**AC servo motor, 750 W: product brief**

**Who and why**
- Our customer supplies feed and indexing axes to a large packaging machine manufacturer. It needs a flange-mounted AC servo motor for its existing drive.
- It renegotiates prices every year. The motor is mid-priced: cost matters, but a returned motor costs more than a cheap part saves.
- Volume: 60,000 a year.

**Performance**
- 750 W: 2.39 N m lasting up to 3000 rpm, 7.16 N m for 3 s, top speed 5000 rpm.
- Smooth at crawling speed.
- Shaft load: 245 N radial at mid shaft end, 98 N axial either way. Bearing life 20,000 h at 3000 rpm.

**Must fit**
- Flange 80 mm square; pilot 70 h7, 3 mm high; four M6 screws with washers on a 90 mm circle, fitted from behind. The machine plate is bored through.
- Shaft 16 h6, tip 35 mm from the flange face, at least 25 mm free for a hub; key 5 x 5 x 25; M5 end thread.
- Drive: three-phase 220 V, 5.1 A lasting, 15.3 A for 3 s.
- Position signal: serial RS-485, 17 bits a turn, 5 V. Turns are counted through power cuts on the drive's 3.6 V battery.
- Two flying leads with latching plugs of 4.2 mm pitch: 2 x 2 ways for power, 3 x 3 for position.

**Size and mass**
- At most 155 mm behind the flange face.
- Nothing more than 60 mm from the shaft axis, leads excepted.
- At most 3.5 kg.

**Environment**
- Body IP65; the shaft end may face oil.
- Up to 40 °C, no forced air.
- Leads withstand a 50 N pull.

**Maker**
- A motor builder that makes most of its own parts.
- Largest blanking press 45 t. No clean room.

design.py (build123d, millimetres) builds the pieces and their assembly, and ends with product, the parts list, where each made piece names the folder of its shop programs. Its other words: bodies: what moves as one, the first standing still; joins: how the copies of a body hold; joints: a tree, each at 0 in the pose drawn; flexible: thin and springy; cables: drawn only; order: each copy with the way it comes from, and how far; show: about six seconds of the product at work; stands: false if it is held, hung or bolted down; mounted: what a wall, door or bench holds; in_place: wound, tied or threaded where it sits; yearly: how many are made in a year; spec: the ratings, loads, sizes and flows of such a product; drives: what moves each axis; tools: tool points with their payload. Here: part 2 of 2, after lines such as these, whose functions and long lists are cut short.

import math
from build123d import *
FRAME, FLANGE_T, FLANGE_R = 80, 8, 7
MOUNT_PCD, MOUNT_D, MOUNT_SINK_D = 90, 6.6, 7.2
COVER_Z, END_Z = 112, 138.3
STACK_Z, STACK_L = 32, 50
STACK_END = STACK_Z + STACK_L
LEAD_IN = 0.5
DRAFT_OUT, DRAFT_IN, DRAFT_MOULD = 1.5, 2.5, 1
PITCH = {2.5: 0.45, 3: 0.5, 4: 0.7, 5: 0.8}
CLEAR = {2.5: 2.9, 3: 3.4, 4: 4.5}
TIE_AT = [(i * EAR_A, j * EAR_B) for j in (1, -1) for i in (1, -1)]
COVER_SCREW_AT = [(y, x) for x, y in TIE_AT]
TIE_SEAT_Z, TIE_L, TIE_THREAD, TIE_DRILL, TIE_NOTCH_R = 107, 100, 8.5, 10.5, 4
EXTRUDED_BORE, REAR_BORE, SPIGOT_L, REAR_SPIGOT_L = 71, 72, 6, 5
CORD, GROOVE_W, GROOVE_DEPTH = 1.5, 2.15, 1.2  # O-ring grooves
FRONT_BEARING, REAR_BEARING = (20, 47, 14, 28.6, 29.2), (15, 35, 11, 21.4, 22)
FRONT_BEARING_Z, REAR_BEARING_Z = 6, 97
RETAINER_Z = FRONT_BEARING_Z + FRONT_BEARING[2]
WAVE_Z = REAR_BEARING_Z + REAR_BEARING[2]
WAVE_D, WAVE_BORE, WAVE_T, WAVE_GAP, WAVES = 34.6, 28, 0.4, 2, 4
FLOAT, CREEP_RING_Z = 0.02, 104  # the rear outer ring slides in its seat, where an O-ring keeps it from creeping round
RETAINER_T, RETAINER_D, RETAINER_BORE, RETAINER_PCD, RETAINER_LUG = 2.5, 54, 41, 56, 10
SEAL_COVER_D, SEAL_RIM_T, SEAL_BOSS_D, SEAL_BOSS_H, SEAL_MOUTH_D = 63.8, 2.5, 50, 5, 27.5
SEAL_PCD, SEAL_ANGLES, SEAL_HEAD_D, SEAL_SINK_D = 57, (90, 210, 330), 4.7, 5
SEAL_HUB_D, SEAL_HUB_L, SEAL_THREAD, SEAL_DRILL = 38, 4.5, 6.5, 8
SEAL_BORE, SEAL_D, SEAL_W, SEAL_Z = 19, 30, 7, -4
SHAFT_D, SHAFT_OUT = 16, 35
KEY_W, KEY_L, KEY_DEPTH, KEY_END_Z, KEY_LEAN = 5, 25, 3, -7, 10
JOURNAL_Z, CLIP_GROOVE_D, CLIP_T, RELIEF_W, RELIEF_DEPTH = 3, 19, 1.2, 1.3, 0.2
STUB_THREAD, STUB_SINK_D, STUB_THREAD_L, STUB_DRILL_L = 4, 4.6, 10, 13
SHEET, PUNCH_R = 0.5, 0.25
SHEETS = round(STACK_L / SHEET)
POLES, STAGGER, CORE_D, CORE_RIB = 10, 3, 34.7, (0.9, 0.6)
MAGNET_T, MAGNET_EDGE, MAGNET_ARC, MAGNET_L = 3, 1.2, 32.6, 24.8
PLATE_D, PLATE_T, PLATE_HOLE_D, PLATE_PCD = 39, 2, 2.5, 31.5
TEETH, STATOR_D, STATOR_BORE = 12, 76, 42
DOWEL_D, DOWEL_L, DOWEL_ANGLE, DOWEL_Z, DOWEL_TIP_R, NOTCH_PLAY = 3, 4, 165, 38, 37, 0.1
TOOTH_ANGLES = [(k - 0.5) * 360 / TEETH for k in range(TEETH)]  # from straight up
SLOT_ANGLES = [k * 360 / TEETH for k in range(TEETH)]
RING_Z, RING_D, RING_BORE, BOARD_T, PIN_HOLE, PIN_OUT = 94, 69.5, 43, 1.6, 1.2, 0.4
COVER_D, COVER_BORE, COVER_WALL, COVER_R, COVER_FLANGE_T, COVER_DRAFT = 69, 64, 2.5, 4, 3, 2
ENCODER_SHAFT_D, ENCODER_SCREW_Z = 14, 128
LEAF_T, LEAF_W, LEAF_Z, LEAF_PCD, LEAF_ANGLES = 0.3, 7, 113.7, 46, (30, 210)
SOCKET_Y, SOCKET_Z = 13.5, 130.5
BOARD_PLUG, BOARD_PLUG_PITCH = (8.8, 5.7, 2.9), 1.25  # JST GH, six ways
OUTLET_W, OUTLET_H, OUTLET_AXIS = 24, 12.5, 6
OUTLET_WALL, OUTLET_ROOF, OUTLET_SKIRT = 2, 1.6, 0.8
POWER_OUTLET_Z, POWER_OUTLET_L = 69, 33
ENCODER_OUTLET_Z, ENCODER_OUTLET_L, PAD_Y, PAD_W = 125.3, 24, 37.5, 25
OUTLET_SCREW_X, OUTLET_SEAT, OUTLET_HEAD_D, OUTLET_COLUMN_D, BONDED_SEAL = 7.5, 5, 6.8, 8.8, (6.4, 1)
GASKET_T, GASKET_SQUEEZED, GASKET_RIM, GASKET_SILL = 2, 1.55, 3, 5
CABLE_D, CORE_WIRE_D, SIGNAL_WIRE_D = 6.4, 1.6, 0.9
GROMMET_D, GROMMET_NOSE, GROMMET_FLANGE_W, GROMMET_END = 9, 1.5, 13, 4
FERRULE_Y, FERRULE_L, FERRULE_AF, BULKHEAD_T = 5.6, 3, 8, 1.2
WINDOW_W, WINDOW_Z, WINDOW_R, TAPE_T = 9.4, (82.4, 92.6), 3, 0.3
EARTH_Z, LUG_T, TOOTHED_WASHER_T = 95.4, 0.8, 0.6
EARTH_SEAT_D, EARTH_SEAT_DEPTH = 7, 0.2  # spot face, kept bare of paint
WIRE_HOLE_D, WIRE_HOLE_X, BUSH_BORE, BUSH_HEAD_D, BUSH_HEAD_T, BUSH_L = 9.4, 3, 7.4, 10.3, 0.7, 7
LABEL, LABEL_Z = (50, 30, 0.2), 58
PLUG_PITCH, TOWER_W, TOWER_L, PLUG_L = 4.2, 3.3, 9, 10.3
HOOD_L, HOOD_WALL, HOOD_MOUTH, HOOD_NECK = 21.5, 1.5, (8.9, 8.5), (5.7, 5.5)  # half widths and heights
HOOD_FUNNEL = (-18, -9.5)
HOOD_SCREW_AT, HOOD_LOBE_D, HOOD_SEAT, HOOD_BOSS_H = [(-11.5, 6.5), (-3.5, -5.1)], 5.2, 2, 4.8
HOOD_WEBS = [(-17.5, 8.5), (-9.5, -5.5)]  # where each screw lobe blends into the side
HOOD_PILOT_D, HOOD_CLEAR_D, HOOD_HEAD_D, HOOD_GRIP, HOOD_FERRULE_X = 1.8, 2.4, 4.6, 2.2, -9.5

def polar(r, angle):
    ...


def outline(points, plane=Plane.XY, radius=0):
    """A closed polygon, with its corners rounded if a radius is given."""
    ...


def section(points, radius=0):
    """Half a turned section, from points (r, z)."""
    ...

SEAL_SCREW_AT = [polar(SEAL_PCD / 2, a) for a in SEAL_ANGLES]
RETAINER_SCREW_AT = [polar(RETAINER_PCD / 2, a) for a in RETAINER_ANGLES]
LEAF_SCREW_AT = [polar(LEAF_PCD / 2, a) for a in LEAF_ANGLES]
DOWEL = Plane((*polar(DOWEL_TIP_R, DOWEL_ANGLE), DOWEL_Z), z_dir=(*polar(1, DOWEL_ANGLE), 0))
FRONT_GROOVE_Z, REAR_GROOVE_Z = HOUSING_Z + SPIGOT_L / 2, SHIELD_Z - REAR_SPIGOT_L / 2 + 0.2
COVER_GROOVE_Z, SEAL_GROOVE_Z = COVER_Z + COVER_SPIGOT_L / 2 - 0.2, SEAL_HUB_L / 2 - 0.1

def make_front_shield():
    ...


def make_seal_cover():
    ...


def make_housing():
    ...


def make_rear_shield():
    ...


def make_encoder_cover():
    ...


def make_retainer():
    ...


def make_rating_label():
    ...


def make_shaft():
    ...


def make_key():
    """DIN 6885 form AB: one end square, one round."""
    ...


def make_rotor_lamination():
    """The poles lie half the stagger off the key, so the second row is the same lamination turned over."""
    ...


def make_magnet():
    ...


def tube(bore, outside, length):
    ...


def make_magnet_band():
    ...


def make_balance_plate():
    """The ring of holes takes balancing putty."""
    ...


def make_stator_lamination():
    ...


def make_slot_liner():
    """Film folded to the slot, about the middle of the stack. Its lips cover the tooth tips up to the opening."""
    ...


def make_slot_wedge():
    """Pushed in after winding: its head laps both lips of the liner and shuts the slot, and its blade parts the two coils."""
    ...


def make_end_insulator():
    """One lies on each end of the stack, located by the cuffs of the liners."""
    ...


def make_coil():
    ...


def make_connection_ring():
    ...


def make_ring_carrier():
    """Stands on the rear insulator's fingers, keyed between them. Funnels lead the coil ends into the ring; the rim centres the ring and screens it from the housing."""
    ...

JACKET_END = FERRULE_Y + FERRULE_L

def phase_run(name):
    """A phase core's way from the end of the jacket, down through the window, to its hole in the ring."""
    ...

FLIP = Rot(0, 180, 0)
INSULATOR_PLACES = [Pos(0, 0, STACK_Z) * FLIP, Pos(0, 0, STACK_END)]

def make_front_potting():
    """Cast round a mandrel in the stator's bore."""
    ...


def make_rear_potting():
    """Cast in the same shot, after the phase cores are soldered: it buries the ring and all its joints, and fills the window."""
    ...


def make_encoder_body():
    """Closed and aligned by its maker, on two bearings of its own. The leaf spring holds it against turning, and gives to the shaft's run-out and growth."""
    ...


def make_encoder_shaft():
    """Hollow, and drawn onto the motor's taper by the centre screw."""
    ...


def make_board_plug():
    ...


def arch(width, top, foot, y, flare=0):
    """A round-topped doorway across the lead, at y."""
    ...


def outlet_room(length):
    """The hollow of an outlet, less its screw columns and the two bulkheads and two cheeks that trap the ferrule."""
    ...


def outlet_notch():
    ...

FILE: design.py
def outlet(length):
    """A cap over the lead's way in. Its screws squeeze the gasket by 0.45, and the grommet round the lead, until the skirt and two feet land.

    The skirt holds the gasket in place and keeps the cap from tipping; a bonded seal lies under each screw head.
    """
    screws = [(side * OUTLET_SCREW_X, length / 2) for side in (-1, 1)]
    with BuildPart() as part:
        with BuildSketch():
            RectangleRounded(OUTLET_W, length, 1, align=(Align.CENTER, Align.MIN))
        extrude(amount=OUTLET_H, taper=DRAFT_MOULD)
        fillet(part.faces().sort_by(Axis.Z)[-1].edges(), 0.5)
        with BuildSketch():
            with Locations((0, length / 2)):
                RectangleRounded(OUTLET_W - 2 * OUTLET_SKIRT, length - 2 * OUTLET_SKIRT, 0.5)
        extrude(amount=GASKET_SQUEEZED, taper=DRAFT_MOULD, mode=Mode.SUBTRACT)
        add(outlet_room(length), mode=Mode.SUBTRACT)
        add(outlet_notch(), mode=Mode.SUBTRACT)
        with BuildSketch():
            with Locations((0, length / 2)):
                with GridLocations(2 * OUTLET_SCREW_X - 1.2, 0, 2, 1):
                    Rectangle(3.2, 5)
        extrude(amount=GASKET_SQUEEZED)
        with BuildSketch(Plane.XY.offset(OUTLET_H)):
            with Locations(*screws):
                Circle(OUTLET_HEAD_D / 2 + 0.05)
        extrude(amount=OUTLET_SEAT - OUTLET_H, taper=DRAFT_MOULD, mode=Mode.SUBTRACT)
        with Locations(*screws):
            Hole(CLEAR[2.5] / 2, OUTLET_H)
    return part.part


def make_power_outlet():
    return outlet(POWER_OUTLET_L)


def make_encoder_outlet():
    return outlet(ENCODER_OUTLET_L)


def gasket(length):
    """Lies inside the outlet's skirt; its tongue fills the notch under the grommet."""
    inset = OUTLET_SKIRT + 0.05
    with BuildPart() as part:
        with BuildSketch():
            with Locations((0, length / 2)):
                RectangleRounded(OUTLET_W - 2 * inset, length - 2 * inset, 0.6)
            RectangleRounded(GROMMET_D, GASKET_SILL, 0.5, align=(Align.CENTER, Align.MIN))
            with Locations((0, GASKET_SILL)):
                RectangleRounded(OUTLET_W - 2 * GASKET_RIM, length - GASKET_SILL - GASKET_RIM, 1, align=(Align.CENTER, Align.MIN), mode=Mode.SUBTRACT)
        extrude(amount=GASKET_T)
    return part.part


def make_power_gasket():
    return gasket(POWER_OUTLET_L)


def make_encoder_gasket():
    return gasket(ENCODER_OUTLET_L)


GROMMET_FLANGE_Y = OUTLET_WALL + 0.1


def make_grommet():
    """Drawn free: the outlet's notch squeezes it by a quarter round the lead, and presses its foot into the gasket."""
    foot, top = GASKET_SQUEEZED, OUTLET_AXIS + GROMMET_D / 2
    with BuildPart() as part:
        with BuildSketch(Plane.XZ):
            with Locations((0, OUTLET_AXIS)):
                Circle(GROMMET_D / 2 - 0.1)
        extrude(amount=GROMMET_NOSE, taper=5)
        extrude(arch(GROMMET_D + 0.5, top + 0.25, foot, 0, 0.35), GROMMET_FLANGE_Y, dir=(0, 1, 0))
        with BuildSketch(Plane.XZ.offset(-GROMMET_END)):
            with Locations((0, foot)):
                RectangleRounded(GROMMET_FLANGE_W, OUTLET_H - OUTLET_ROOF - foot, 0.5, align=(Align.CENTER, Align.MIN))
        extrude(amount=GROMMET_END - GROMMET_FLANGE_Y)
        with Locations(Plane.XZ * Pos(0, OUTLET_AXIS)):
            Hole(CABLE_D / 2 - 0.05)
    return part.part


def make_ferrule():
    """Crimped to a hexagon on the jacket. Trapped in a pocket, it takes the pull, the push and the twist of the lead."""
    with BuildPart() as part:
        with BuildSketch():
            RegularPolygon(FERRULE_AF / 2, 6, major_radius=False, rotation=90)
            Circle(CABLE_D / 2, mode=Mode.SUBTRACT)
        extrude(amount=FERRULE_L)
    return part.part


def make_wire_bush():
    """Rubber, squeezed into the hole in the encoder cover; the origin is under its head. The bare hole passes the board plug."""
    bore, shank, head = BUSH_BORE / 2, WIRE_HOLE_D / 2 + 0.15, BUSH_HEAD_D / 2
    with BuildPart() as part:
        revolve(section([(bore + 0.4, BUSH_HEAD_T), (head, BUSH_HEAD_T), (head, 0), (shank, 0), (shank, LEAD_IN - BUSH_L), (shank - 0.3, -BUSH_L), (bore, -BUSH_L), (bore, 0)]), Axis.Z)
    return part.part


def make_window_liner():
    """Tape round the inside of the housing's window; the origin is in the top flat."""
    with BuildPart() as part:
        with BuildSketch(Plane.XY.offset(-2 * EARTH_SEAT_DEPTH)):
            RectangleRounded(WINDOW_W, WINDOW_Z[1] - WINDOW_Z[0], WINDOW_R)
            RectangleRounded(WINDOW_W - 2 * TAPE_T, WINDOW_Z[1] - WINDOW_Z[0] - 2 * TAPE_T, WINDOW_R - TAPE_T, mode=Mode.SUBTRACT)
        extrude(amount=(REAR_BORE - FRAME) / 2 + 2 * EARTH_SEAT_DEPTH)
    return part.part


def make_bonded_seal():
    return tube(2.7, *BONDED_SEAL)


def make_toothed_washer():
    """DIN 6797 A, M3, as tightened."""
    with BuildPart() as part:
        with BuildSketch():
            Circle(6 / 2)
            Circle(3.2 / 2, mode=Mode.SUBTRACT)
            with PolarLocations(6 / 2, 6):
                Rectangle(1.4, 1.2, mode=Mode.SUBTRACT)
        extrude(amount=TOOTHED_WASHER_T)
    return part.part


SLEEVE_FROM, SLEEVE_TO = Vector(-5.5, -11, 18.5), Vector(-33, -8, 12.5)
SLEEVE_WAY, SLEEVE_CUFF = (SLEEVE_TO - SLEEVE_FROM).normalized(), 7


def make_lead_sleeve():
    """Shrunk over the end of the power lead's jacket; it swells where the cores fan out."""
    bore, r, length = CABLE_D / 2, CABLE_D / 2 + 0.3, round((SLEEVE_TO - SLEEVE_FROM).length)
    with BuildPart() as part:
        revolve(section([(bore, 0), (r, 0), (r, length - SLEEVE_CUFF - 1.5), (r + 0.4, length - SLEEVE_CUFF), (r + 0.4, length), (bore, length)]), Axis.Z)
    return part.part


LUG_MOUTH, LUG_RISE = (0, -7.7, 4.2), 25


def make_earth_lug():
    """Ring terminal for M3, its barrel bent up."""
    barrel = Plane(LUG_MOUTH, x_dir=(1, 0, 0), z_dir=(0, *polar(1, -LUG_RISE)))
    with BuildPart() as part:
        with BuildSketch():
            Circle(2.9)
            Rectangle(3, 5, align=(Align.CENTER, Align.MAX))
            Circle(3.2 / 2, mode=Mode.SUBTRACT)
        extrude(amount=LUG_T)
        with Locations((0, -4.4, 0)):
            Box(2, 1.2, 1.8, align=(Align.CENTER, Align.CENTER, Align.MIN))
        with BuildSketch(barrel):
            Circle(1.5)
        extrude(amount=3.8)
        with BuildSketch(barrel):
            Circle(CORE_WIRE_D / 2 + 0.05)
        extrude(amount=3, mode=Mode.SUBTRACT)
    return part.part


def plug(ways, tail):
    """A latching plug of ways x ways contacts. The body ends at x = 0; it has a grip rib there, or a tail with a rim that goes on into a hood."""
    side = ways * PLUG_PITCH + 1
    with BuildPart() as part:
        with BuildSketch(Plane.YZ.offset(-PLUG_L)):
            Rectangle(side, side)
        extrude(amount=PLUG_L + tail)
        if tail:
            with BuildSketch(Plane.YZ.offset(HOOD_WALL + 0.2)):
                Rectangle(side + 0.8, side - 1)
            extrude(amount=tail - HOOD_WALL - 0.2)
        else:
            with BuildSketch(Plane.YZ):
                Rectangle(side + 1, side)
            extrude(amount=-1)
        with BuildSketch(Plane.YZ.offset(-PLUG_L)):
            with GridLocations(PLUG_PITCH, PLUG_PITCH, ways, ways):
                RectangleRounded(TOWER_W, TOWER_W, 0.5)
        extrude(amount=-TOWER_L)
        for x, width, depth in ((-PLUG_L - TOWER_L, 2.1, TOWER_L - 2), (tail, 3.2, -PLUG_L / 2)):
            with BuildSketch(Plane.YZ.offset(x)):
                with GridLocations(PLUG_PITCH, PLUG_PITCH, ways, ways):
                    Rectangle(width, width)
            extrude(amount=depth, mode=Mode.SUBTRACT)
        # rocker latch: hook in front, thumb pad behind
        y = -side / 2
        latch = [(-9.5, 0), (-9.5, 1.9), (-13, 1.9), (-13, 0.9), (-14.4, 0.9), (-15.8, 2.2), (-15.4, 3.2), (-7, 3.4), (-1.6, 4.2), (-1.2, 2.8), (-7, 1.9), (-7, 0)]
        extrude(outline([(x, y - out) for x, out in latch]), 2.2, both=True)
    return part.part


def make_power_plug():
    return plug(2, 0)


def make_encoder_plug():
    return plug(3, HOOD_WALL + 1.7)


def funnel(inset, start, end):
    """Half the hood's body, or with an inset its hollow, on +z of the parting."""
    (wide, high), (narrow, low), (a, b) = HOOD_MOUTH, HOOD_NECK, HOOD_FUNNEL
    side = [(start, wide - inset), (a - inset / 4, wide - inset), *([(b - inset / 4, narrow - inset)] if end > b else []), (end, narrow - inset)]
    top = [(start, high - inset), (a - inset / 4, high - inset), *([(b - inset / 4, low - inset)] if end > b else []), (end, low - inset)]
    with BuildPart() as part:
        extrude(outline(side + [(x, -y) for x, y in side[::-1]]), high, taper=DRAFT_MOULD)
        extrude(outline([(start, 0), *top, (end, 0)], Plane.XZ), wide + 1, both=True, mode=Mode.INTERSECT)
    return part.part


def hood_half(side, boss_h, hole_d, head_d):
    """Half the encoder plug's hood. Its mouth holds the plug by the rim; its neck grips the lead, and traps the lead's ferrule behind a bulkhead."""
    plug_half, bulkhead = (3 * PLUG_PITCH + 1) / 2, HOOD_FERRULE_X + FERRULE_L + 0.1
    screws, webs = ([(x, side * y) for x, y in places] for places in (HOOD_SCREW_AT, HOOD_WEBS))
    with BuildPart() as part:
        add(funnel(0, -HOOD_L, 0))
        for (x, y), toe in zip(screws, webs):
            crest = (x - 0.3, y + math.copysign(HOOD_LOBE_D / 2 - 0.1, y))
            extrude(outline([toe, (toe[0], toe[1] - math.copysign(1, y)), (x, y - math.copysign(1, y)), crest]), boss_h, taper=DRAFT_MOULD)
        add(funnel(HOOD_WALL, HOOD_WALL - HOOD_L, -HOOD_GRIP), mode=Mode.SUBTRACT)
        with BuildSketch():
            with Locations((bulkhead, 0)):
                Rectangle(BULKHEAD_T, 2 * HOOD_NECK[0] - HOOD_WALL, align=(Align.MIN, Align.CENTER))
        extrude(amount=HOOD_NECK[1] - HOOD_WALL / 2, taper=-DRAFT_MOULD)
        with BuildSketch():
            with Locations(*screws):
                Circle(HOOD_LOBE_D / 2)
        extrude(amount=boss_h, taper=DRAFT_MOULD)
        with BuildPart():
            with BuildSketch():
                with Locations(*screws):
                    Circle(max(head_d / 2 + 1, HOOD_LOBE_D / 2 + 0.2))
            extrude(amount=HOOD_MOUTH[1], taper=-DRAFT_MOULD)
            add(funnel(0, -HOOD_L, 0), mode=Mode.INTERSECT)
        if head_d:
            with BuildSketch(Plane.XY.offset(boss_h)):
                with Locations(*screws):
                    Circle(head_d / 2)
                for x, y in screws:
                    with Locations((x, y + math.copysign(head_d / 2, y))):
                        Rectangle(head_d, head_d)
            extrude(amount=HOOD_MOUTH[1], taper=-DRAFT_MOULD, mode=Mode.SUBTRACT)
        extrude(outline([(-plug_half - 0.15, 0), (plug_half + 0.15, 0), (plug_half + 0.03, plug_half + 0.05), (-plug_half - 0.03, plug_half + 0.05)], Plane.YZ.offset(-HOOD_L)),
                HOOD_WALL + 0.5, mode=Mode.SUBTRACT)
        with BuildSketch(Plane.YZ):
            Circle(CABLE_D / 2 - 0.35)
        extrude(amount=HOOD_FUNNEL[1] + 1, mode=Mode.SUBTRACT)
        with BuildSketch(Plane.YZ.offset(bulkhead)):
            RegularPolygon(FERRULE_AF / 2 + 0.05, 6, major_radius=False)
        extrude(amount=-FERRULE_L - 0.3, mode=Mode.SUBTRACT)
        with BuildSketch():
            with Locations(*screws):
                Circle(hole_d / 2)
        extrude(amount=HOOD_MOUTH[1], mode=Mode.SUBTRACT)
    return part.part


def make_hood_top():
    return hood_half(1, HOOD_BOSS_H, HOOD_PILOT_D, 0)


def make_hood_bottom():
    return hood_half(-1, HOOD_SEAT, HOOD_CLEAR_D, HOOD_HEAD_D)


# ---------------------------------------------------------------- standard parts

def shank(d, length, start=0):
    return section([(0, start), (d / 2, start), (d / 2, 0.12 * d - length), (0.38 * d, -length), (0, -length)])


def cross_recess(d, top):
    with BuildPart() as recess:
        with BuildSketch(Plane.XY.offset(top)):
            Rectangle(d, d / 4)
            Rectangle(d / 4, d)
        extrude(amount=-0.45 * d)
        revolve(section([(0, top), (d / 2, top), (d / 6, top - 0.45 * d), (0, top - 0.45 * d)]), Axis.Z, mode=Mode.INTERSECT)
    return recess.part


def cap_screw(d, length):
    """ISO 4762."""
    head, key = {2.5: (4.5, 2), 3: (5.5, 2.5), 4: (7, 3)}[d]
    with BuildPart() as part:
        revolve(shank(d, length), Axis.Z)
        revolve(section([(0, 0), (head / 2, 0), (head / 2, 0.9 * d), (0.45 * head, d), (0, d)]), Axis.Z)
        with BuildSketch(Plane.XY.offset(d)):
            RegularPolygon(key / 2, 6, major_radius=False)
        extrude(amount=-0.55 * d, mode=Mode.SUBTRACT)
    return part.part


def pan_screw(d, length):
    """ISO 7045, or a tapping screw with the same head."""
    head, height = {2.2: (4.2, 1.83), 2.5: (5, 2.1), 3: (5.6, 2.4)}[d]
    with BuildPart() as part:
        revolve(shank(d, length), Axis.Z)
        revolve(section([(0, 0), (head / 2, 0), (head / 2, 0.45 * height), (0.29 * head, height), (0, height)]), Axis.Z)
        add(cross_recess(d, height), mode=Mode.SUBTRACT)
    return part.part


def make_seal_screw():
    """ISO 7046 M2.5 x 8; the origin is the top of the head."""
    with BuildPart() as part:
        revolve(shank(2.5, 8), Axis.Z)
        revolve(section([(0, 0), (SEAL_HEAD_D / 2, 0), (SEAL_HEAD_D / 2, -0.15), (0, -0.15 - SEAL_HEAD_D / 2)]), Axis.Z)
        add(cross_recess(2.9, 0), mode=Mode.SUBTRACT)
    return part.part


def make_retainer_screw():
    """ISO 10642 M3 x 10; the origin is the top of the head."""
    with BuildPart() as part:
        revolve(shank(3, 10), Axis.Z)
        revolve(section([(0, 0), (6.72 / 2, 0), (0, -6.72 / 2)]), Axis.Z)
        with BuildSketch():
            RegularPolygon(2 / 2, 6, major_radius=False)
        extrude(amount=-1.3, mode=Mode.SUBTRACT)
    return part.part


def make_dowel():
    """ISO 2338."""
    with BuildPart() as part:
        Cylinder(DOWEL_D / 2, DOWEL_L, align=(Align.CENTER, Align.CENTER, Align.MIN))
        chamfer(part.edges().filter_by(GeomType.CIRCLE), 0.1 * DOWEL_D)
    return part.part


def inner_ring(bearing):
    return tube(bearing[0], bearing[3], bearing[2])


def outer_ring(bearing):
    with BuildPart() as part:
        add(tube(bearing[4], bearing[1], bearing[2]))
        chamfer(part.edges().filter_by(GeomType.CIRCLE).group_by(SortBy.RADIUS)[-1], 0.3)
    return part.part


def o_ring(bore):
    """The O-ring that seals a spigot in that bore."""
    with BuildPart() as part:
        Torus((bore - CORD) / 2, CORD / 2)
    return part.part


def make_oil_seal():
    """Open side outward, toward the oil; a dust lip behind."""
    shaft, case = SEAL_BORE / 2, SEAL_D / 2 + 0.1
    with BuildPart() as part:
        revolve(section([(case - 0.4, 0), (case, 0.6), (case, SEAL_W - 0.3), (case - 0.3, SEAL_W), (shaft + 0.6, SEAL_W), (shaft, SEAL_W - 0.5), (shaft + 0.9, SEAL_W - 2),
                         (shaft - 0.1, 1.6), (shaft + 0.6, 0.3), (shaft + 1.6, 0.3), (shaft + 1.8, 4), (shaft + 2.6, 4), (shaft + 2.8, 0)]), Axis.Z)
    return part.part


def make_circlip():
    """DIN 471, 20 x 1.2."""
    r = CLIP_GROOVE_D / 2
    with BuildPart() as part:
        with BuildSketch():
            with Locations((0, -0.6)):
                Circle(r + 2)
            with Locations((0, r + 2)):
                RectangleRounded(9.6, 4.4, 1.5)
                with GridLocations(5.6, 0, 2, 1):
                    Circle(1, mode=Mode.SUBTRACT)
                Rectangle(1.6, 6, mode=Mode.SUBTRACT)
            Circle(r, mode=Mode.SUBTRACT)
        extrude(amount=CLIP_T)
    return part.part


def make_wave_washer():
    """A gapped wave spring, 2.9 high when free; drawn 0.1 into the bearing and the shield, which it presses apart."""
    swing = (WAVE_GAP + 0.2 - WAVE_T) / 2
    with BuildPart() as part:
        for k in range(1, 48):
            angle = k * 7.5
            z = WAVE_GAP / 2 + swing * math.sin(math.radians(WAVES * angle))
            with BuildSketch(Plane((*polar((WAVE_D + WAVE_BORE) / 4, angle), z), x_dir=(*polar(1, angle), 0), z_dir=(*polar(1, angle + 90), 0))):
                Rectangle((WAVE_D - WAVE_BORE) / 2, WAVE_T)
        loft()
    return part.part


# ---------------------------------------------------------------- places

MOTOR = Plane((0, 0, FRAME / 2), x_dir=(-1, 0, 0), z_dir=(0, 1, 0)).location
ROTOR = MOTOR * Rot(0, 0, -KEY_LEAN)
POWER_OUTLET = Pos(0, POWER_OUTLET_Z, FRAME)
ENCODER_OUTLET = Pos(ENCODER_OUTLET_L / 2, ENCODER_OUTLET_Z, FRAME / 2 + PAD_Y) * Rot(0, 0, 90)
OUTLETS = [(POWER_OUTLET, POWER_OUTLET_L), (ENCODER_OUTLET, ENCODER_OUTLET_L)]
OUTLET_SEATS = [place * Pos(side * OUTLET_SCREW_X, length / 2, OUTLET_SEAT) for place, length in OUTLETS for side in (-1, 1)]
EARTH = Pos(0, EARTH_Z, FRAME - EARTH_SEAT_DEPTH)
BOARD_PLUG_AT = MOTOR * Pos(0, SOCKET_Y, SOCKET_Z)
POWER_PLUG = Pos(-48.6, 14.6, 4.65) * Rot(0, 0, -80) * Rot(0, 10, 0)
HOOD = Pos(-12, -42.6, 8.2) * Rot(0, 0, -20) * Rot(0, 12, 0) * Rot(57, 0, 0)
MAGNET_ANGLES = [(k * 360 / POLES + side * STAGGER / 2, row) for row, side in enumerate((1, -1)) for k in range(POLES)]

if __name__ == "__main__":
    iron, liner, insulator, coil, wedge = make_stator_lamination(), make_slot_liner(), make_end_insulator(), make_coil(), make_slot_wedge()
    core, magnet, plate = make_rotor_lamination(), make_magnet(), make_balance_plate()
    grommet, ferrule, bonded_seal, seal_screw = make_grommet(), make_ferrule(), make_bonded_seal(), make_seal_screw()
    tie_screw, cover_screw, outlet_screw = cap_screw(4, TIE_L), cap_screw(3, 10), cap_screw(2.5, 10)
    retainer_screw, leaf_screw, hood_screw = make_retainer_screw(), cap_screw(3, 6), pan_screw(2.2, 6.5)
    stack = [STACK_Z + k * SHEET for k in range(SHEETS)]
    middle = STACK_Z + STACK_L / 2
    ferrule_places = [*(place * Pos(0, FERRULE_Y, OUTLET_AXIS) * Rot(-90, 0, 0) for place, _ in OUTLETS), HOOD * Pos(HOOD_FERRULE_X, 0, 0) * Rot(0, 90, 0)]
    assembly = Compound(children=[
        MOTOR * make_housing(),  # Housing-1
        MOTOR * make_front_shield(),  # Front shield-1
        MOTOR * make_rear_shield(),  # Rear shield-1
        MOTOR * make_seal_cover(),  # Seal cover-1
        MOTOR * make_encoder_cover(),  # Encoder cover-1
        MOTOR * Pos(0, 0, RETAINER_Z) * make_retainer(),  # Bearing retainer-1
        Plane((FRAME / 2, LABEL_Z, FRAME / 2), x_dir=(0, 1, 0), z_dir=(1, 0, 0)).location * make_rating_label(),  # Rating label-1
        *[MOTOR * Pos(0, 0, z) * iron for z in stack],  # Stator lamination
        *[MOTOR * Pos(0, 0, middle) * Rot(0, 0, a) * liner for a in SLOT_ANGLES],  # Slot liner
        *[MOTOR * place * insulator for place in INSULATOR_PLACES],  # End insulator
        *[MOTOR * Pos(0, 0, middle) * Rot(0, 0, a) * coil for a in TOOTH_ANGLES],  # Coil
        *[MOTOR * Pos(0, 0, middle) * Rot(0, 0, a) * wedge for a in SLOT_ANGLES],  # Slot wedge
        MOTOR * make_ring_carrier(),  # Ring carrier-1
        MOTOR * Pos(0, 0, RING_Z) * make_connection_ring(),  # Connection ring-1
        MOTOR * DOWEL.location * make_dowel(),  # Stator dowel-1
        MOTOR * make_front_potting(),  # Front potting-1
        MOTOR * make_rear_potting(),  # Rear potting-1
        ROTOR * make_shaft(),  # Shaft-1
        ROTOR * make_key(),  # Key-1
        *[ROTOR * (Pos(0, 0, z) if z < middle else Pos(0, 0, z + SHEET) * FLIP) * core for z in stack],  # Rotor lamination
        *[ROTOR * Pos(0, 0, STACK_Z + row * (STACK_L - MAGNET_L)) * Rot(0, 0, a) * magnet for a, row in MAGNET_ANGLES],  # Magnet
        ROTOR * Pos(0, 0, STACK_Z) * make_magnet_band(),  # Magnet band-1
        *[ROTOR * Pos(0, 0, z) * plate for z in (STACK_Z - PLATE_T, STACK_END)],  # Balance plate
        ROTOR * Pos(0, 0, FRONT_BEARING_Z) * inner_ring(FRONT_BEARING),  # Front bearing inner ring-1
        MOTOR * Pos(0, 0, FRONT_BEARING_Z) * outer_ring(FRONT_BEARING),  # Front bearing outer ring-1
        ROTOR * Pos(0, 0, REAR_BEARING_Z) * inner_ring(REAR_BEARING),  # Rear bearing inner ring-1
        MOTOR * Pos(0, 0, REAR_BEARING_Z) * outer_ring(REAR_BEARING),  # Rear bearing outer ring-1
        ROTOR * Pos(0, 0, FRONT_BEARING_Z - CLIP_T) * make_circlip(),  # Circlip-1
        MOTOR * Pos(0, 0, WAVE_Z) * make_wave_washer(),  # Wave washer-1
        MOTOR * Pos(0, 0, SEAL_Z) * make_oil_seal(),  # Oil seal-1
        MOTOR * Pos(0, 0, SEAL_GROOVE_Z) * o_ring(SEAL_HUB_D),  # Seal cover O-ring-1
        MOTOR * Pos(0, 0, FRONT_GROOVE_Z) * o_ring(STATOR_D),  # Front O-ring-1
        MOTOR * Pos(0, 0, REAR_GROOVE_Z) * o_ring(REAR_BORE),  # Rear O-ring-1
        MOTOR * Pos(0, 0, COVER_GROOVE_Z) * o_ring(COVER_BORE),  # Cover O-ring-1
        MOTOR * Pos(0, 0, CREEP_RING_Z) * o_ring(REAR_BEARING[1] + 2 * CORD),  # Bearing O-ring-1
        *[MOTOR * Pos(x, y, TIE_SEAT_Z) * tie_screw for x, y in TIE_AT],  # Tie screw
        *[MOTOR * Pos(x, y, RETAINER_Z + RETAINER_T - 0.04) * retainer_screw for x, y in RETAINER_SCREW_AT],  # Retainer screw
        *[MOTOR * Pos(x, y, -SEAL_RIM_T) * FLIP * seal_screw for x, y in SEAL_SCREW_AT],  # Seal cover screw
        *[MOTOR * Pos(x, y, COVER_Z + COVER_FLANGE_T) * cover_screw for x, y in COVER_SCREW_AT],  # Cover screw
        MOTOR * make_encoder_body(),  # Encoder body-1
        ROTOR * make_encoder_shaft(),  # Encoder shaft-1
        ROTOR * Pos(0, 0, ENCODER_SCREW_Z) * cap_screw(STUB_THREAD, 12),  # Encoder centre screw-1
        *[MOTOR * Pos(x, y, COVER_Z + LEAF_T) * leaf_screw for x, y in LEAF_SCREW_AT],  # Encoder foot screw
        BOARD_PLUG_AT * make_board_plug(),  # Board plug-1
        MOTOR * Pos(WIRE_HOLE_X, PAD_Y, ENCODER_OUTLET_Z) * Rot(-90, 0, 0) * make_wire_bush(),  # Wire bush-1
        POWER_OUTLET * make_power_gasket(),  # Power gasket-1
        POWER_OUTLET * make_power_outlet(),  # Power outlet-1
        ENCODER_OUTLET * make_encoder_gasket(),  # Encoder gasket-1
        ENCODER_OUTLET * make_encoder_outlet(),  # Encoder outlet-1
        *[place * grommet for place, _ in OUTLETS],  # Grommet
        *[place * ferrule for place in ferrule_places],  # Cable ferrule
        *[seat * bonded_seal for seat in OUTLET_SEATS],  # Bonded seal
        *[seat * Pos(0, 0, BONDED_SEAL[1]) * outlet_screw for seat in OUTLET_SEATS],  # Outlet screw
        Pos(0, sum(WINDOW_Z) / 2, FRAME) * make_window_liner(),  # Window liner-1
        EARTH * make_earth_lug(),  # Earth lug-1
        EARTH * Pos(0, 0, LUG_T) * make_toothed_washer(),  # Toothed washer-1
        EARTH * Pos(0, 0, LUG_T + TOOTHED_WASHER_T) * pan_screw(3, 5),  # Earth screw-1
        Plane(SLEEVE_FROM, z_dir=SLEEVE_WAY).location * make_lead_sleeve(),  # Lead sleeve-1
        POWER_PLUG * make_power_plug(),  # Power plug-1
        HOOD * Pos(-HOOD_L, 0, 0) * make_encoder_plug(),  # Encoder plug-1
        HOOD * make_hood_top(),  # Hood top-1
        HOOD * Rot(180, 0, 0) * make_hood_bottom(),  # Hood bottom-1
        *[HOOD * Pos(x, y, -HOOD_SEAT) * FLIP * hood_screw for x, y in HOOD_SCREW_AT],  # Hood screw
    ])


# ---------------------------------------------------------------- wiring and product

def at(place, *point):
    return (place * Pos(*point)).position


def way(place, *direction):
    return at(place, *direction) - place.position


def cable(d, finish, points, start, end):
    """A smooth run through the points, which sets out along start and arrives along end."""
    points = [Vector(p) for p in points]
    between = [(b - a).normalized() + (c - b).normalized() for a, b, c in zip(points, points[1:], points[2:])]
    ways = [Vector(w).normalized() for w in (start, *between, end)]
    return {"d": d, "finish": finish, "through": [["stator", [round(v, 2) for v in p], [round(v, 3) for v in w]] for p, w in zip(points, ways)]}


POWER_RUN = [(0, POWER_OUTLET_Z - GROMMET_NOSE, FRAME + OUTLET_AXIS), (0.2, 60.5, 87), (1.5, 51, 90.5), (7.5, 34, 99.5), (21, 18, 110.5), (36.5, 4, 114.5), (52, -6, 112.5), (66, -14, 103), (74.5, -18, 86.5), (75, -18, 67),
             (66, -16, 47.5), (55.5, -14, 37.5), (42, -13, 31), (26, -12, 25.5), (12, -11.5, 22)]
SLEEVE_RUN = [SLEEVE_FROM + SLEEVE_WAY * s for s in (-6, 0)] + [SLEEVE_TO]
ENCODER_RUN = [(18, ENCODER_OUTLET_Z, 83.5), (36.5, 124, 85), (56.5, 115, 87), (71, 98, 91), (81.5, 76, 94), (89.5, 58, 92), (97, 38, 85), (99, 14, 72.5), (98, -5, 55.5),
               (94.5, -14, 42), (87, -22, 30.5), (77.5, -28, 20.5), (65, -34, 13.5), (51.5, -39, 8.5), (37, -44, 6), (22.5, -47, 5), (8, -47, 5.5)]
# Slack round the encoder, so that the cover comes off before the plug is pulled: radius, angle, z
SERVICE_LOOP = [(24.5, 58, 124), (24.5, 10, 123), (24.5, -40, 123), (24.5, -90, 124), (24.5, -140, 126), (24.5, 175, 128.5), (26.5, 135, 130.5), (28, 108, 130.5)]
REARWARD, FORWARD, UP = (0, 1, 0), (0, -1, 0), (0, 0, 1)

# Power cores: finish, and cavity of the plug
POWER_CORES = {"U": ("red plastic", (1, 1)), "V": ("white plastic", (1, -1)), "W": ("black plastic", (-1, 1)), "PE": ("#7fa02a plastic", (-1, -1))}
# Encoder cores, in the order of the board plug: +5 V, ground, data +, data -, battery +, battery -
SIGNAL_CORES = ["brown plastic", "blue plastic", "white plastic", "orange plastic", "red plastic", "black plastic"]

def power_core_inside(name):
    finish, _ = POWER_CORES[name]
    if name == "PE":
        start, inward = at(POWER_OUTLET, 0, JACKET_END, OUTLET_AXIS + 1.2), Vector(0, *polar(1, -LUG_RISE))
        return cable(CORE_WIRE_D, finish, [start, at(EARTH, *LUG_MOUTH) - inward, at(EARTH, *LUG_MOUTH) + 2.5 * inward], REARWARD, inward)
    run = phase_run(name)
    return cable(CORE_WIRE_D, finish, [at(MOTOR, *(run @ (k / 5))) for k in range(6)], REARWARD, way(MOTOR, *(run % 1)))


def power_core_outside(name):
    finish, (side, level) = POWER_CORES[name]
    seat = [at(POWER_PLUG, x, side * PLUG_PITCH / 2, level * PLUG_PITCH / 2) for x in (2, -PLUG_L / 2)]
    start = SLEEVE_TO + Vector(0, side, level)
    bend = Vector(-45, -3, 7) + Vector(1.3 * side, 1.3 * side, 1.5 * level)
    return cable(CORE_WIRE_D, finish, [start, bend, *seat], SLEEVE_WAY, way(POWER_PLUG, -1, 0, 0))


def signal_core_inside(n):
    across, up = polar(1.3, 60 * n + 15)
    start = at(ENCODER_OUTLET, across, JACKET_END, OUTLET_AXIS + up)
    hole = [at(MOTOR, WIRE_HOLE_X + up + aside, y, ENCODER_OUTLET_Z + across + rise) for aside, y, rise in ((0, PAD_Y, -0.5), (0.4, PAD_Y - BUSH_L, -0.5), (3, COVER_BORE / 2 - 6.5, -1))]
    loop = [at(MOTOR, *polar(r + up, angle), z + across) for r, angle, z in SERVICE_LOOP]
    seat = [at(BOARD_PLUG_AT, (2.5 - n) * BOARD_PLUG_PITCH, BOARD_PLUG[1] + y, 0) for y in (1, -2)]
    return cable(SIGNAL_WIRE_D, SIGNAL_CORES[n], [start, *hole, *loop, *seat], (-1, 0, 0), (0, 0, -1))


def signal_core_outside(n):
    y, z = n % 3 - 1, n // 3 * 2 - 1
    seat = [at(HOOD, x - HOOD_L, y * PLUG_PITCH, z * PLUG_PITCH) for x in (3.5, 0)]
    return cable(SIGNAL_WIRE_D, SIGNAL_CORES[n], [at(HOOD, HOOD_FERRULE_X, 1.3 * y, 1.3 * z), *seat], way(HOOD, -1, 0, 0), way(HOOD, -1, 0, 0))


def copies(piece, count):
    return [f"{piece}-{n + 1}" for n in range(count)]


def put(names, side, travel):
    return {"put": [names] if isinstance(names, str) else names, "from": [round(v, 4) for v in side], "travel": travel}


def outward(place, angle):
    return way(place, *polar(1, 90 + angle), 0)


def made(folder, material, finish):
    return {"folder": folder, "material": material, "finish": finish}


def bought(name, material, finish, grams):
    return {"bought": name, "material": material, "finish": finish, "grams": grams}


def screw(name, finish="blackened steel"):
    return {"bought": name, "finish": finish}


STATOR_SHEETS, ROTOR_SHEETS = copies("Stator lamination", SHEETS), copies("Rotor lamination", SHEETS)
LINERS, WEDGES, COILS, MAGNETS = copies("Slot liner", TEETH), copies("Slot wedge", TEETH), copies("Coil", TEETH), copies("Magnet", 2 * POLES)
SHEET_STEEL = "electrical steel M400-50A"  # EN 10106, non-oriented, for stator and rotor
ENCODER = "built-in absolute encoder 35 x 22.5 with own bearings and leaf spring, 9 mm taper 1:10, 17 bit and 16 bit turns, RS-485, 5 V 0.1 A, battery 3.6 V 0.1 mA"
RESIN = "epoxy potting resin, class F, mineral-filled"
BODY, BLACK = "#47484b paint", "#1b1c1f plastic"

product = {
    "name": "AC servo motor, 80 mm frame, 750 W",
    "yearly": 60000,
    "pieces": {
        "Housing": made("housing", "aluminium 6061-T6", BODY),
        "Front shield": made("front_shield", "aluminium A380", "aluminium"),
        "Rear shield": made("rear_shield", "aluminium A380", BODY),
        "Seal cover": made("seal_cover", "aluminium A380", "black paint"),
        "Encoder cover": made("encoder_cover", "aluminium A380", BODY),
        "Bearing retainer": made("retainer", "steel DC01", "zinc steel"),
        "Rating label": made("rating_label", "PET", "light grey plastic"),
        "Stator lamination": made("stator_lamination", SHEET_STEEL, "steel"),
        "Rotor lamination": made("rotor_lamination", SHEET_STEEL, "steel"),
        "Slot liner": made("slot_liner", "PET", "white plastic"),
        "End insulator": made("end_insulator", "PA6-GF30 V0", "#e8e0c8 plastic"),
        "Coil": made("coil", "copper", "copper"),
        "Slot wedge": made("slot_wedge", "PA6-GF30 V0", "#e8e0c8 plastic"),
        "Ring carrier": made("ring_carrier", "PA6-GF30 V0", "#e8e0c8 plastic"),
        "Connection ring": made("connection_ring", "FR4", "green plastic"),
        "Shaft": made("shaft", "steel C45", "steel"),
        "Balance plate": made("balance_plate", "brass C260", "brass"),
        "Power outlet": made("power_outlet", "PBT-GF30 V0", BLACK),
        "Encoder outlet": made("encoder_outlet", "PBT-GF30 V0", BLACK),
        "Power gasket": made("power_gasket", "rubber NBR", "black rubber"),
        "Encoder gasket": made("encoder_gasket", "rubber NBR", "black rubber"),
        "Grommet": made("grommet", "rubber NBR", "black rubber"),
        "Hood top": made("hood_top", "PA6 V0", BLACK),
        "Hood bottom": made("hood_bottom", "PA6 V0", BLACK),
        "Key": bought("parallel key DIN 6885 AB 5 x 5 x 25", "steel C45", "steel", 4.8),
        "Magnet": bought("arc magnet NdFeB N48SH, crowned, 24.8 x 10 x 3", "neodymium", "nickel", 4.8),
        "Magnet band": bought("glass banding tape 0.15, resin-impregnated", "glass tape", "#d8c98e plastic", 1.8),
        "Front potting": bought(RESIN, "epoxy", "#5a3d22 plastic", 27),
        "Rear potting": bought(RESIN, "epoxy", "#5a3d22 plastic", 30),
        "Stator dowel": {"bought": f"ISO2338 {DOWEL_D}x{DOWEL_L}"},
        "Front bearing inner ring": {"bought": "BEARING 6204"},
        "Front bearing outer ring": {"bought": "BEARING 6204"},
        "Rear bearing inner ring": {"bought": "BEARING 6202"},
        "Rear bearing outer ring": {"bought": "BEARING 6202"},
        "Circlip": {**bought("circlip DIN 471 20 x 1.2", "spring steel", "blackened steel", 1.3), "flexible": True},
        "Wave washer": {**bought("wave washer for 35 mm bearings, 100 N at 2 mm", "spring steel", "blackened steel", 1), "flexible": True},
        "Oil seal": bought("shaft seal DIN 3760 AS 19 x 30 x 7 NBR", "rubber NBR", "black rubber", 5),
        "Seal cover O-ring": {"bought": f"ORING {SEAL_HUB_D - 2 * CORD:g}x{CORD}"},
        "Front O-ring": {"bought": f"ORING {STATOR_D - 2 * CORD:g}x{CORD}"},
        "Rear O-ring": {"bought": f"ORING {REAR_BORE - 2 * CORD:g}x{CORD}"},
        "Cover O-ring": {"bought": f"ORING {COVER_BORE - 2 * CORD:g}x{CORD}"},
        "Bearing O-ring": {"bought": f"ORING {REAR_BEARING[1]}x{CORD}"},
        "Tie screw": screw(f"ISO4762 M4x{TIE_L}"),
        "Retainer screw": screw("ISO10642 M3x10"),
        "Seal cover screw": {**bought("countersunk screw ISO 7046 M2.5 x 8", "steel", "blackened steel", 0.3),
                             "threads": [{"male": True, "d": 2.5, "pitch": PITCH[2.5], "from": [0, 0, -1.5], "to": [0, 0, -8]}]},
        "Cover screw": screw("ISO4762 M3x10"),
        "Outlet screw": screw("ISO4762 M2.5x10"),
        "Encoder centre screw": screw("ISO4762 M4x12"),
        "Encoder foot screw": screw("ISO4762 M3x6"),
        "Earth screw": screw("ISO7045 M3x5", "zinc steel"),
        "Hood screw": screw("TAPPING 2.2x6.5"),
        "Encoder body": bought(ENCODER, "aluminium", "black paint", 38),
        "Encoder shaft": bought(ENCODER, "stainless steel 304", "steel", 17),
        "Board plug": bought("keyed plug JST GHR-06V-S, 6 ways", "PA6", "white plastic", 0.2),
        "Cable ferrule": bought("hexagon crimp ferrule, cable clamp for 6.4 mm jacket", "copper", "tin", 0.6),
        "Wire bush": bought("rubber sleeve grommet for a 9.4 mm hole", "rubber NBR", "black rubber", 0.3),
        "Window liner": bought("glass-cloth insulating tape 0.3, self-adhesive", "glass tape", "white plastic", 0.06),
        "Bonded seal": bought("bonded seal M2.5, 6.4 x 1, steel with an NBR lip", "steel", "zinc steel", 0.15),
        "Toothed washer": bought("toothed lock washer DIN 6797 A 3.2", "spring steel", "zinc steel", 0.05),
        "Lead sleeve": bought("heat-shrink sleeve 9/3, adhesive-lined, 28 long", "LDPE", "#202124 plastic", 0.3),
        "Earth lug": bought("earth ring terminal M3 for 0.75 mm2", "copper", "tin", 0.35),
        # 9 A is the contacts' lasting rating: the drive holds the r.m.s. current to 5.1 A, and 15.3 A for 3 s leaves about 2 J, or 15 K, in a contact
        "Power plug": bought("power plug, 2 x 2 ways, 4.2 pitch, 600 V 9 A, with crimp contacts", "PA6 V0", BLACK, 2),
        "Encoder plug": bought("encoder plug, 3 x 3 ways, 4.2 pitch, with crimp contacts", "PA6 V0", BLACK, 4),
    },
    "bodies": {
        "stator": ["Housing-1"],
        "rotor": ["Shaft-1", "Key-1", *ROTOR_SHEETS, *MAGNETS, "Magnet band-1", *copies("Balance plate", 2), "Front bearing inner ring-1",
                  "Rear bearing inner ring-1", "Circlip-1", "Encoder shaft-1", "Encoder centre screw-1"],
    },
    "joins": [
        # each sheet gets dots of glue as it leaves the die, and the stacks cure under pressure on a mandrel
        *[[a, b, "glue"] for sheets in (STATOR_SHEETS, ROTOR_SHEETS) for a, b in zip(sheets, sheets[1:])],
        *[[sheet, "Housing-1", "press"] for sheet in STATOR_SHEETS],
        ["Stator dowel-1", "Housing-1", "press"],
        *[[ROTOR_SHEETS[n], "Shaft-1", "glue"] for n in (0, SHEETS // 2, -1)],
        # each magnet is glued to the edges of fifty sheets as well, and that bond carries the torque
        *[[magnet, f"Balance plate-{n // POLES + 1}", "glue"] for n, magnet in enumerate(MAGNETS)],
        *[["Magnet band-1", magnet, "glue"] for magnet in MAGNETS],
        *[[plate, "Shaft-1", "press"] for plate in copies("Balance plate", 2)],
        ["Balance plate-1", ROTOR_SHEETS[0], "glue"], ["Balance plate-2", ROTOR_SHEETS[-1], "glue"],
        # the potting resin sets coils, liners, wedges, insulators and ring into one block with stack and housing
        ["Front potting-1", "Housing-1", "glue"], ["Front potting-1", "End insulator-1", "glue"],
        *[["Rear potting-1", piece, "glue"] for piece in ("Housing-1", "End insulator-2", "Ring carrier-1", "Connection ring-1")],
        *[[wedge, liner, "glue"] for wedge, liner in zip(WEDGES, LINERS)],
        ["End insulator-1", STATOR_SHEETS[0], "glue"], ["End insulator-2", STATOR_SHEETS[-1], "glue"],
        *[[liner, "End insulator-2", "glue"] for liner in LINERS],
        *[[coil, "End insulator-1", "linked"] for coil in COILS],
        *[[coil, "Connection ring-1", "solder"] for coil in COILS],
        ["Key-1", "Shaft-1", "press"],
        ["Front bearing inner ring-1", "Shaft-1", "press"],
        ["Rear bearing inner ring-1", "Shaft-1", "press"],
        ["Oil seal-1", "Seal cover-1", "press"],
        ["Board plug-1", "Encoder body-1", "press"],  # the pair latches
        ["Window liner-1", "Housing-1", "glue"],
        ["Wire bush-1", "Encoder cover-1", "press"],
        ["Rating label-1", "Housing-1", "glue"],
    ],
    "joints": [{"name": "shaft", "type": "hinge", "on": "stator", "moves": "rotor", "at": [0, 0, FRAME / 2], "axis": [0, 1, 0]}],
    # 2.39 N m at 5.1 A up to the rated 3000 rpm, 7.16 N m at 15.3 A for 3 s; top speed 5000 rpm
    "drives": [{"joint": "shaft", "by": ["Coil-1", "Magnet-1"], "rated": 2.39, "peak": 7.16, "speed": 30000, "brake": False}],
    "tools": [{"on": "Shaft-1", "at": [0, -SHAFT_OUT / 2, FRAME / 2], "payload_kg": 25}],  # the permitted radial load, 245 N
    "stands": False, "mounted": ["Front shield-1"],
    # Rails, all from the servo drive, whose safe-torque-off input is the stop circuit:
    #   U, V, W, 220 V three-phase, 5.1 A rated, 15.3 A peak: power plug, power lead 4 x 0.75 mm2, connection ring, coils in star
    #   earth: power plug, green core, earth lug on a bare spot face of the housing
    #   5 V, 0.1 A: encoder plug, encoder lead, board plug, encoder
    #   3.6 V, 0.1 mA, from the drive's battery: the same way, for the encoder's own standby turn counter
    #   position: RS-485 pair from the encoder, the same way back. There is no brake and no fan.
    # Fuse, current limit and the winding's thermal model are in the drive. The encoder lead's braid and its drain wire are left out
    "cables": [
        cable(CABLE_D, "black rubber", [at(POWER_OUTLET, 0, JACKET_END, OUTLET_AXIS), *POWER_RUN, *SLEEVE_RUN], FORWARD, SLEEVE_WAY),
        *[power_core_inside(name) for name in POWER_CORES],
        *[power_core_outside(name) for name in POWER_CORES],
        cable(CABLE_D, "black rubber", [at(ENCODER_OUTLET, 0, JACKET_END, OUTLET_AXIS), *ENCODER_RUN, at(HOOD, 2, 0, 0), at(HOOD, HOOD_FERRULE_X, 0, 0)], (1, 0, 0), way(HOOD, -1, 0, 0)),
        *[signal_core_inside(n) for n in range(6)],
        *[signal_core_outside(n) for n in range(6)],
    ],
    # All machine screws but the earth screw go in with thread locker
    "order": [
        {"group": "stator pack", "steps": [
            {"put": STATOR_SHEETS[:1]}, *[put(sheet, REARWARD, 5) for sheet in STATOR_SHEETS[1:]],
            put(LINERS, REARWARD, 55), put("End insulator-1", FORWARD, 5), put("End insulator-2", REARWARD, 5),
            *[{"put": [coil], "in_place": "wound"} for coil in COILS], put(WEDGES, FORWARD, 65),
            put("Ring carrier-1", REARWARD, 15), put("Connection ring-1", REARWARD, 10)]},
        # the front bearing is clamped in its shield on the bench, away from the magnets
        {"group": "front end", "steps": [
            {"put": ["Front shield-1"]}, put(["Front bearing inner ring-1", "Front bearing outer ring-1"], REARWARD, 20),
            put("Bearing retainer-1", REARWARD, 10), put(copies("Retainer screw", 3), REARWARD, 15), put("Front O-ring-1", REARWARD, 15)]},
        # a sleeve through the seal cover's seat presses it onto the shaft by the inner ring, and the circlip follows the same way
        {"group": "rotor pack", "steps": [
            {"put": ["Shaft-1"]}, put("Balance plate-1", REARWARD, 100), *[put(sheet, REARWARD, 100) for sheet in ROTOR_SHEETS], put("Balance plate-2", REARWARD, 50),
            *[put(magnet, outward(ROTOR, angle), 10) for magnet, (angle, _) in zip(MAGNETS, MAGNET_ANGLES)],
            {"put": ["Magnet band-1"], "in_place": "wound"},
            put(["Rear bearing inner ring-1", "Rear bearing outer ring-1"], REARWARD, 30),
            put("@front end", FORWARD, 60), put("Circlip-1", FORWARD, 45)]},
        {"group": "rear end", "steps": [{"put": ["Rear shield-1"]}, put("Wave washer-1", FORWARD, 15), put("Bearing O-ring-1", FORWARD, 10),
                                        put("Rear O-ring-1", FORWARD, 10), put("Cover O-ring-1", REARWARD, 10)]},
        {"group": "seal", "steps": [{"put": ["Seal cover-1"]}, put("Oil seal-1", REARWARD, 12), put("Seal cover O-ring-1", REARWARD, 10)]},
        # grommets, gaskets, bush and sleeve are threaded on the leads first, and the ferrules crimped
        {"group": "hooded plug", "steps": [{"put": ["Hood top-1"]}, put(["Encoder plug-1", "Cable ferrule-3"], way(HOOD, 0, 0, -1), 20), put("Hood bottom-1", way(HOOD, 0, 0, -1), 20),
                                           put(copies("Hood screw", 2), way(HOOD, 0, 0, -1), 15)]},
        {"put": ["Housing-1"]},
        put("Stator dowel-1", outward(MOTOR, DOWEL_ANGLE - 90), 10),
        put("@stator pack", FORWARD, 90),
        put("Window liner-1", UP, 10),
        # the phase cores go through the window into the ring and are soldered from the open rear end; then the stator is potted under vacuum, its tapped holes plugged
        {"put": ["Front potting-1"], "in_place": "poured"},
        {"put": ["Rear potting-1"], "in_place": "poured"},
        # the power outlet is closed at once, and holds the lead for the rest of the build
        put("Power gasket-1", UP, 10),
        put("Earth lug-1", UP, 10),
        put("Toothed washer-1", UP, 10),
        put("Earth screw-1", UP, 10),
        put(["Grommet-1", "Cable ferrule-1"], UP, 15),
        put("Power outlet-1", UP, 15),
        put(copies("Bonded seal", 2), UP, 15),
        put(copies("Outlet screw", 2), UP, 20),
        put("@rotor pack", FORWARD, 120),
        put("@rear end", REARWARD, 30),
        put(copies("Tie screw", 4), REARWARD, 110),
        put("@seal", FORWARD, 45),
        put(copies("Seal cover screw", 3), FORWARD, 15),
        put(["Encoder body-1", "Encoder shaft-1"], REARWARD, 15),
        put("Encoder centre screw-1", REARWARD, 20),
        put(copies("Encoder foot screw", 2), REARWARD, 30),
        # with the plug in, a direct current pulls the rotor onto phase U, and that angle is stored in the encoder as the commutation zero
        put("Board plug-1", UP, 15),
        put("Encoder cover-1", REARWARD, 30),
        put(copies("Cover screw", 4), REARWARD, 35),
        put(["Wire bush-1", "Encoder gasket-1"], UP, 10),
        put(["Grommet-2", "Cable ferrule-2"], UP, 15),
        put("Encoder outlet-1", UP, 15),
        put(copies("Bonded seal", 4)[2:], UP, 15),
        put(copies("Outlet screw", 4)[2:], UP, 20),
        put("Key-1", outward(ROTOR, 0), 10),
        put("Rating label-1", (1, 0, 0), 5),
        put("Lead sleeve-1", FORWARD, 35),
        put("Power plug-1", UP, 20),
        put("@hooded plug", UP, 30),
    ],
    "show": [{"move": {"shaft": 90}, "seconds": 0.7}, {"move": {"shaft": 180}, "seconds": 0.7}, {"move": {"shaft": -90}, "seconds": 1.2},
             {"move": {"shaft": 1080}, "seconds": 2.4, "steady": True}, {"move": {"shaft": 720}, "seconds": 1}],
    "spec": {
        "grams": 3000,
        "volts": 220, "watts": 750, "ip": 65,  # the body; the plugs are not sealed
        "mates": [["Front shield-1", f"PCD {MOUNT_PCD}"]],
        "loads": [{"on": "Shaft-1", "newtons": 245, "way": [0, 0, -1], "at": [0, -SHAFT_OUT / 2, FRAME / 2]},
                  {"on": "Shaft-1", "newtons": 98, "way": [0, 1, 0], "at": [0, -SHAFT_OUT, FRAME / 2]},
                  {"joint": "shaft", "newton_metres": 7.16}],
    },
}
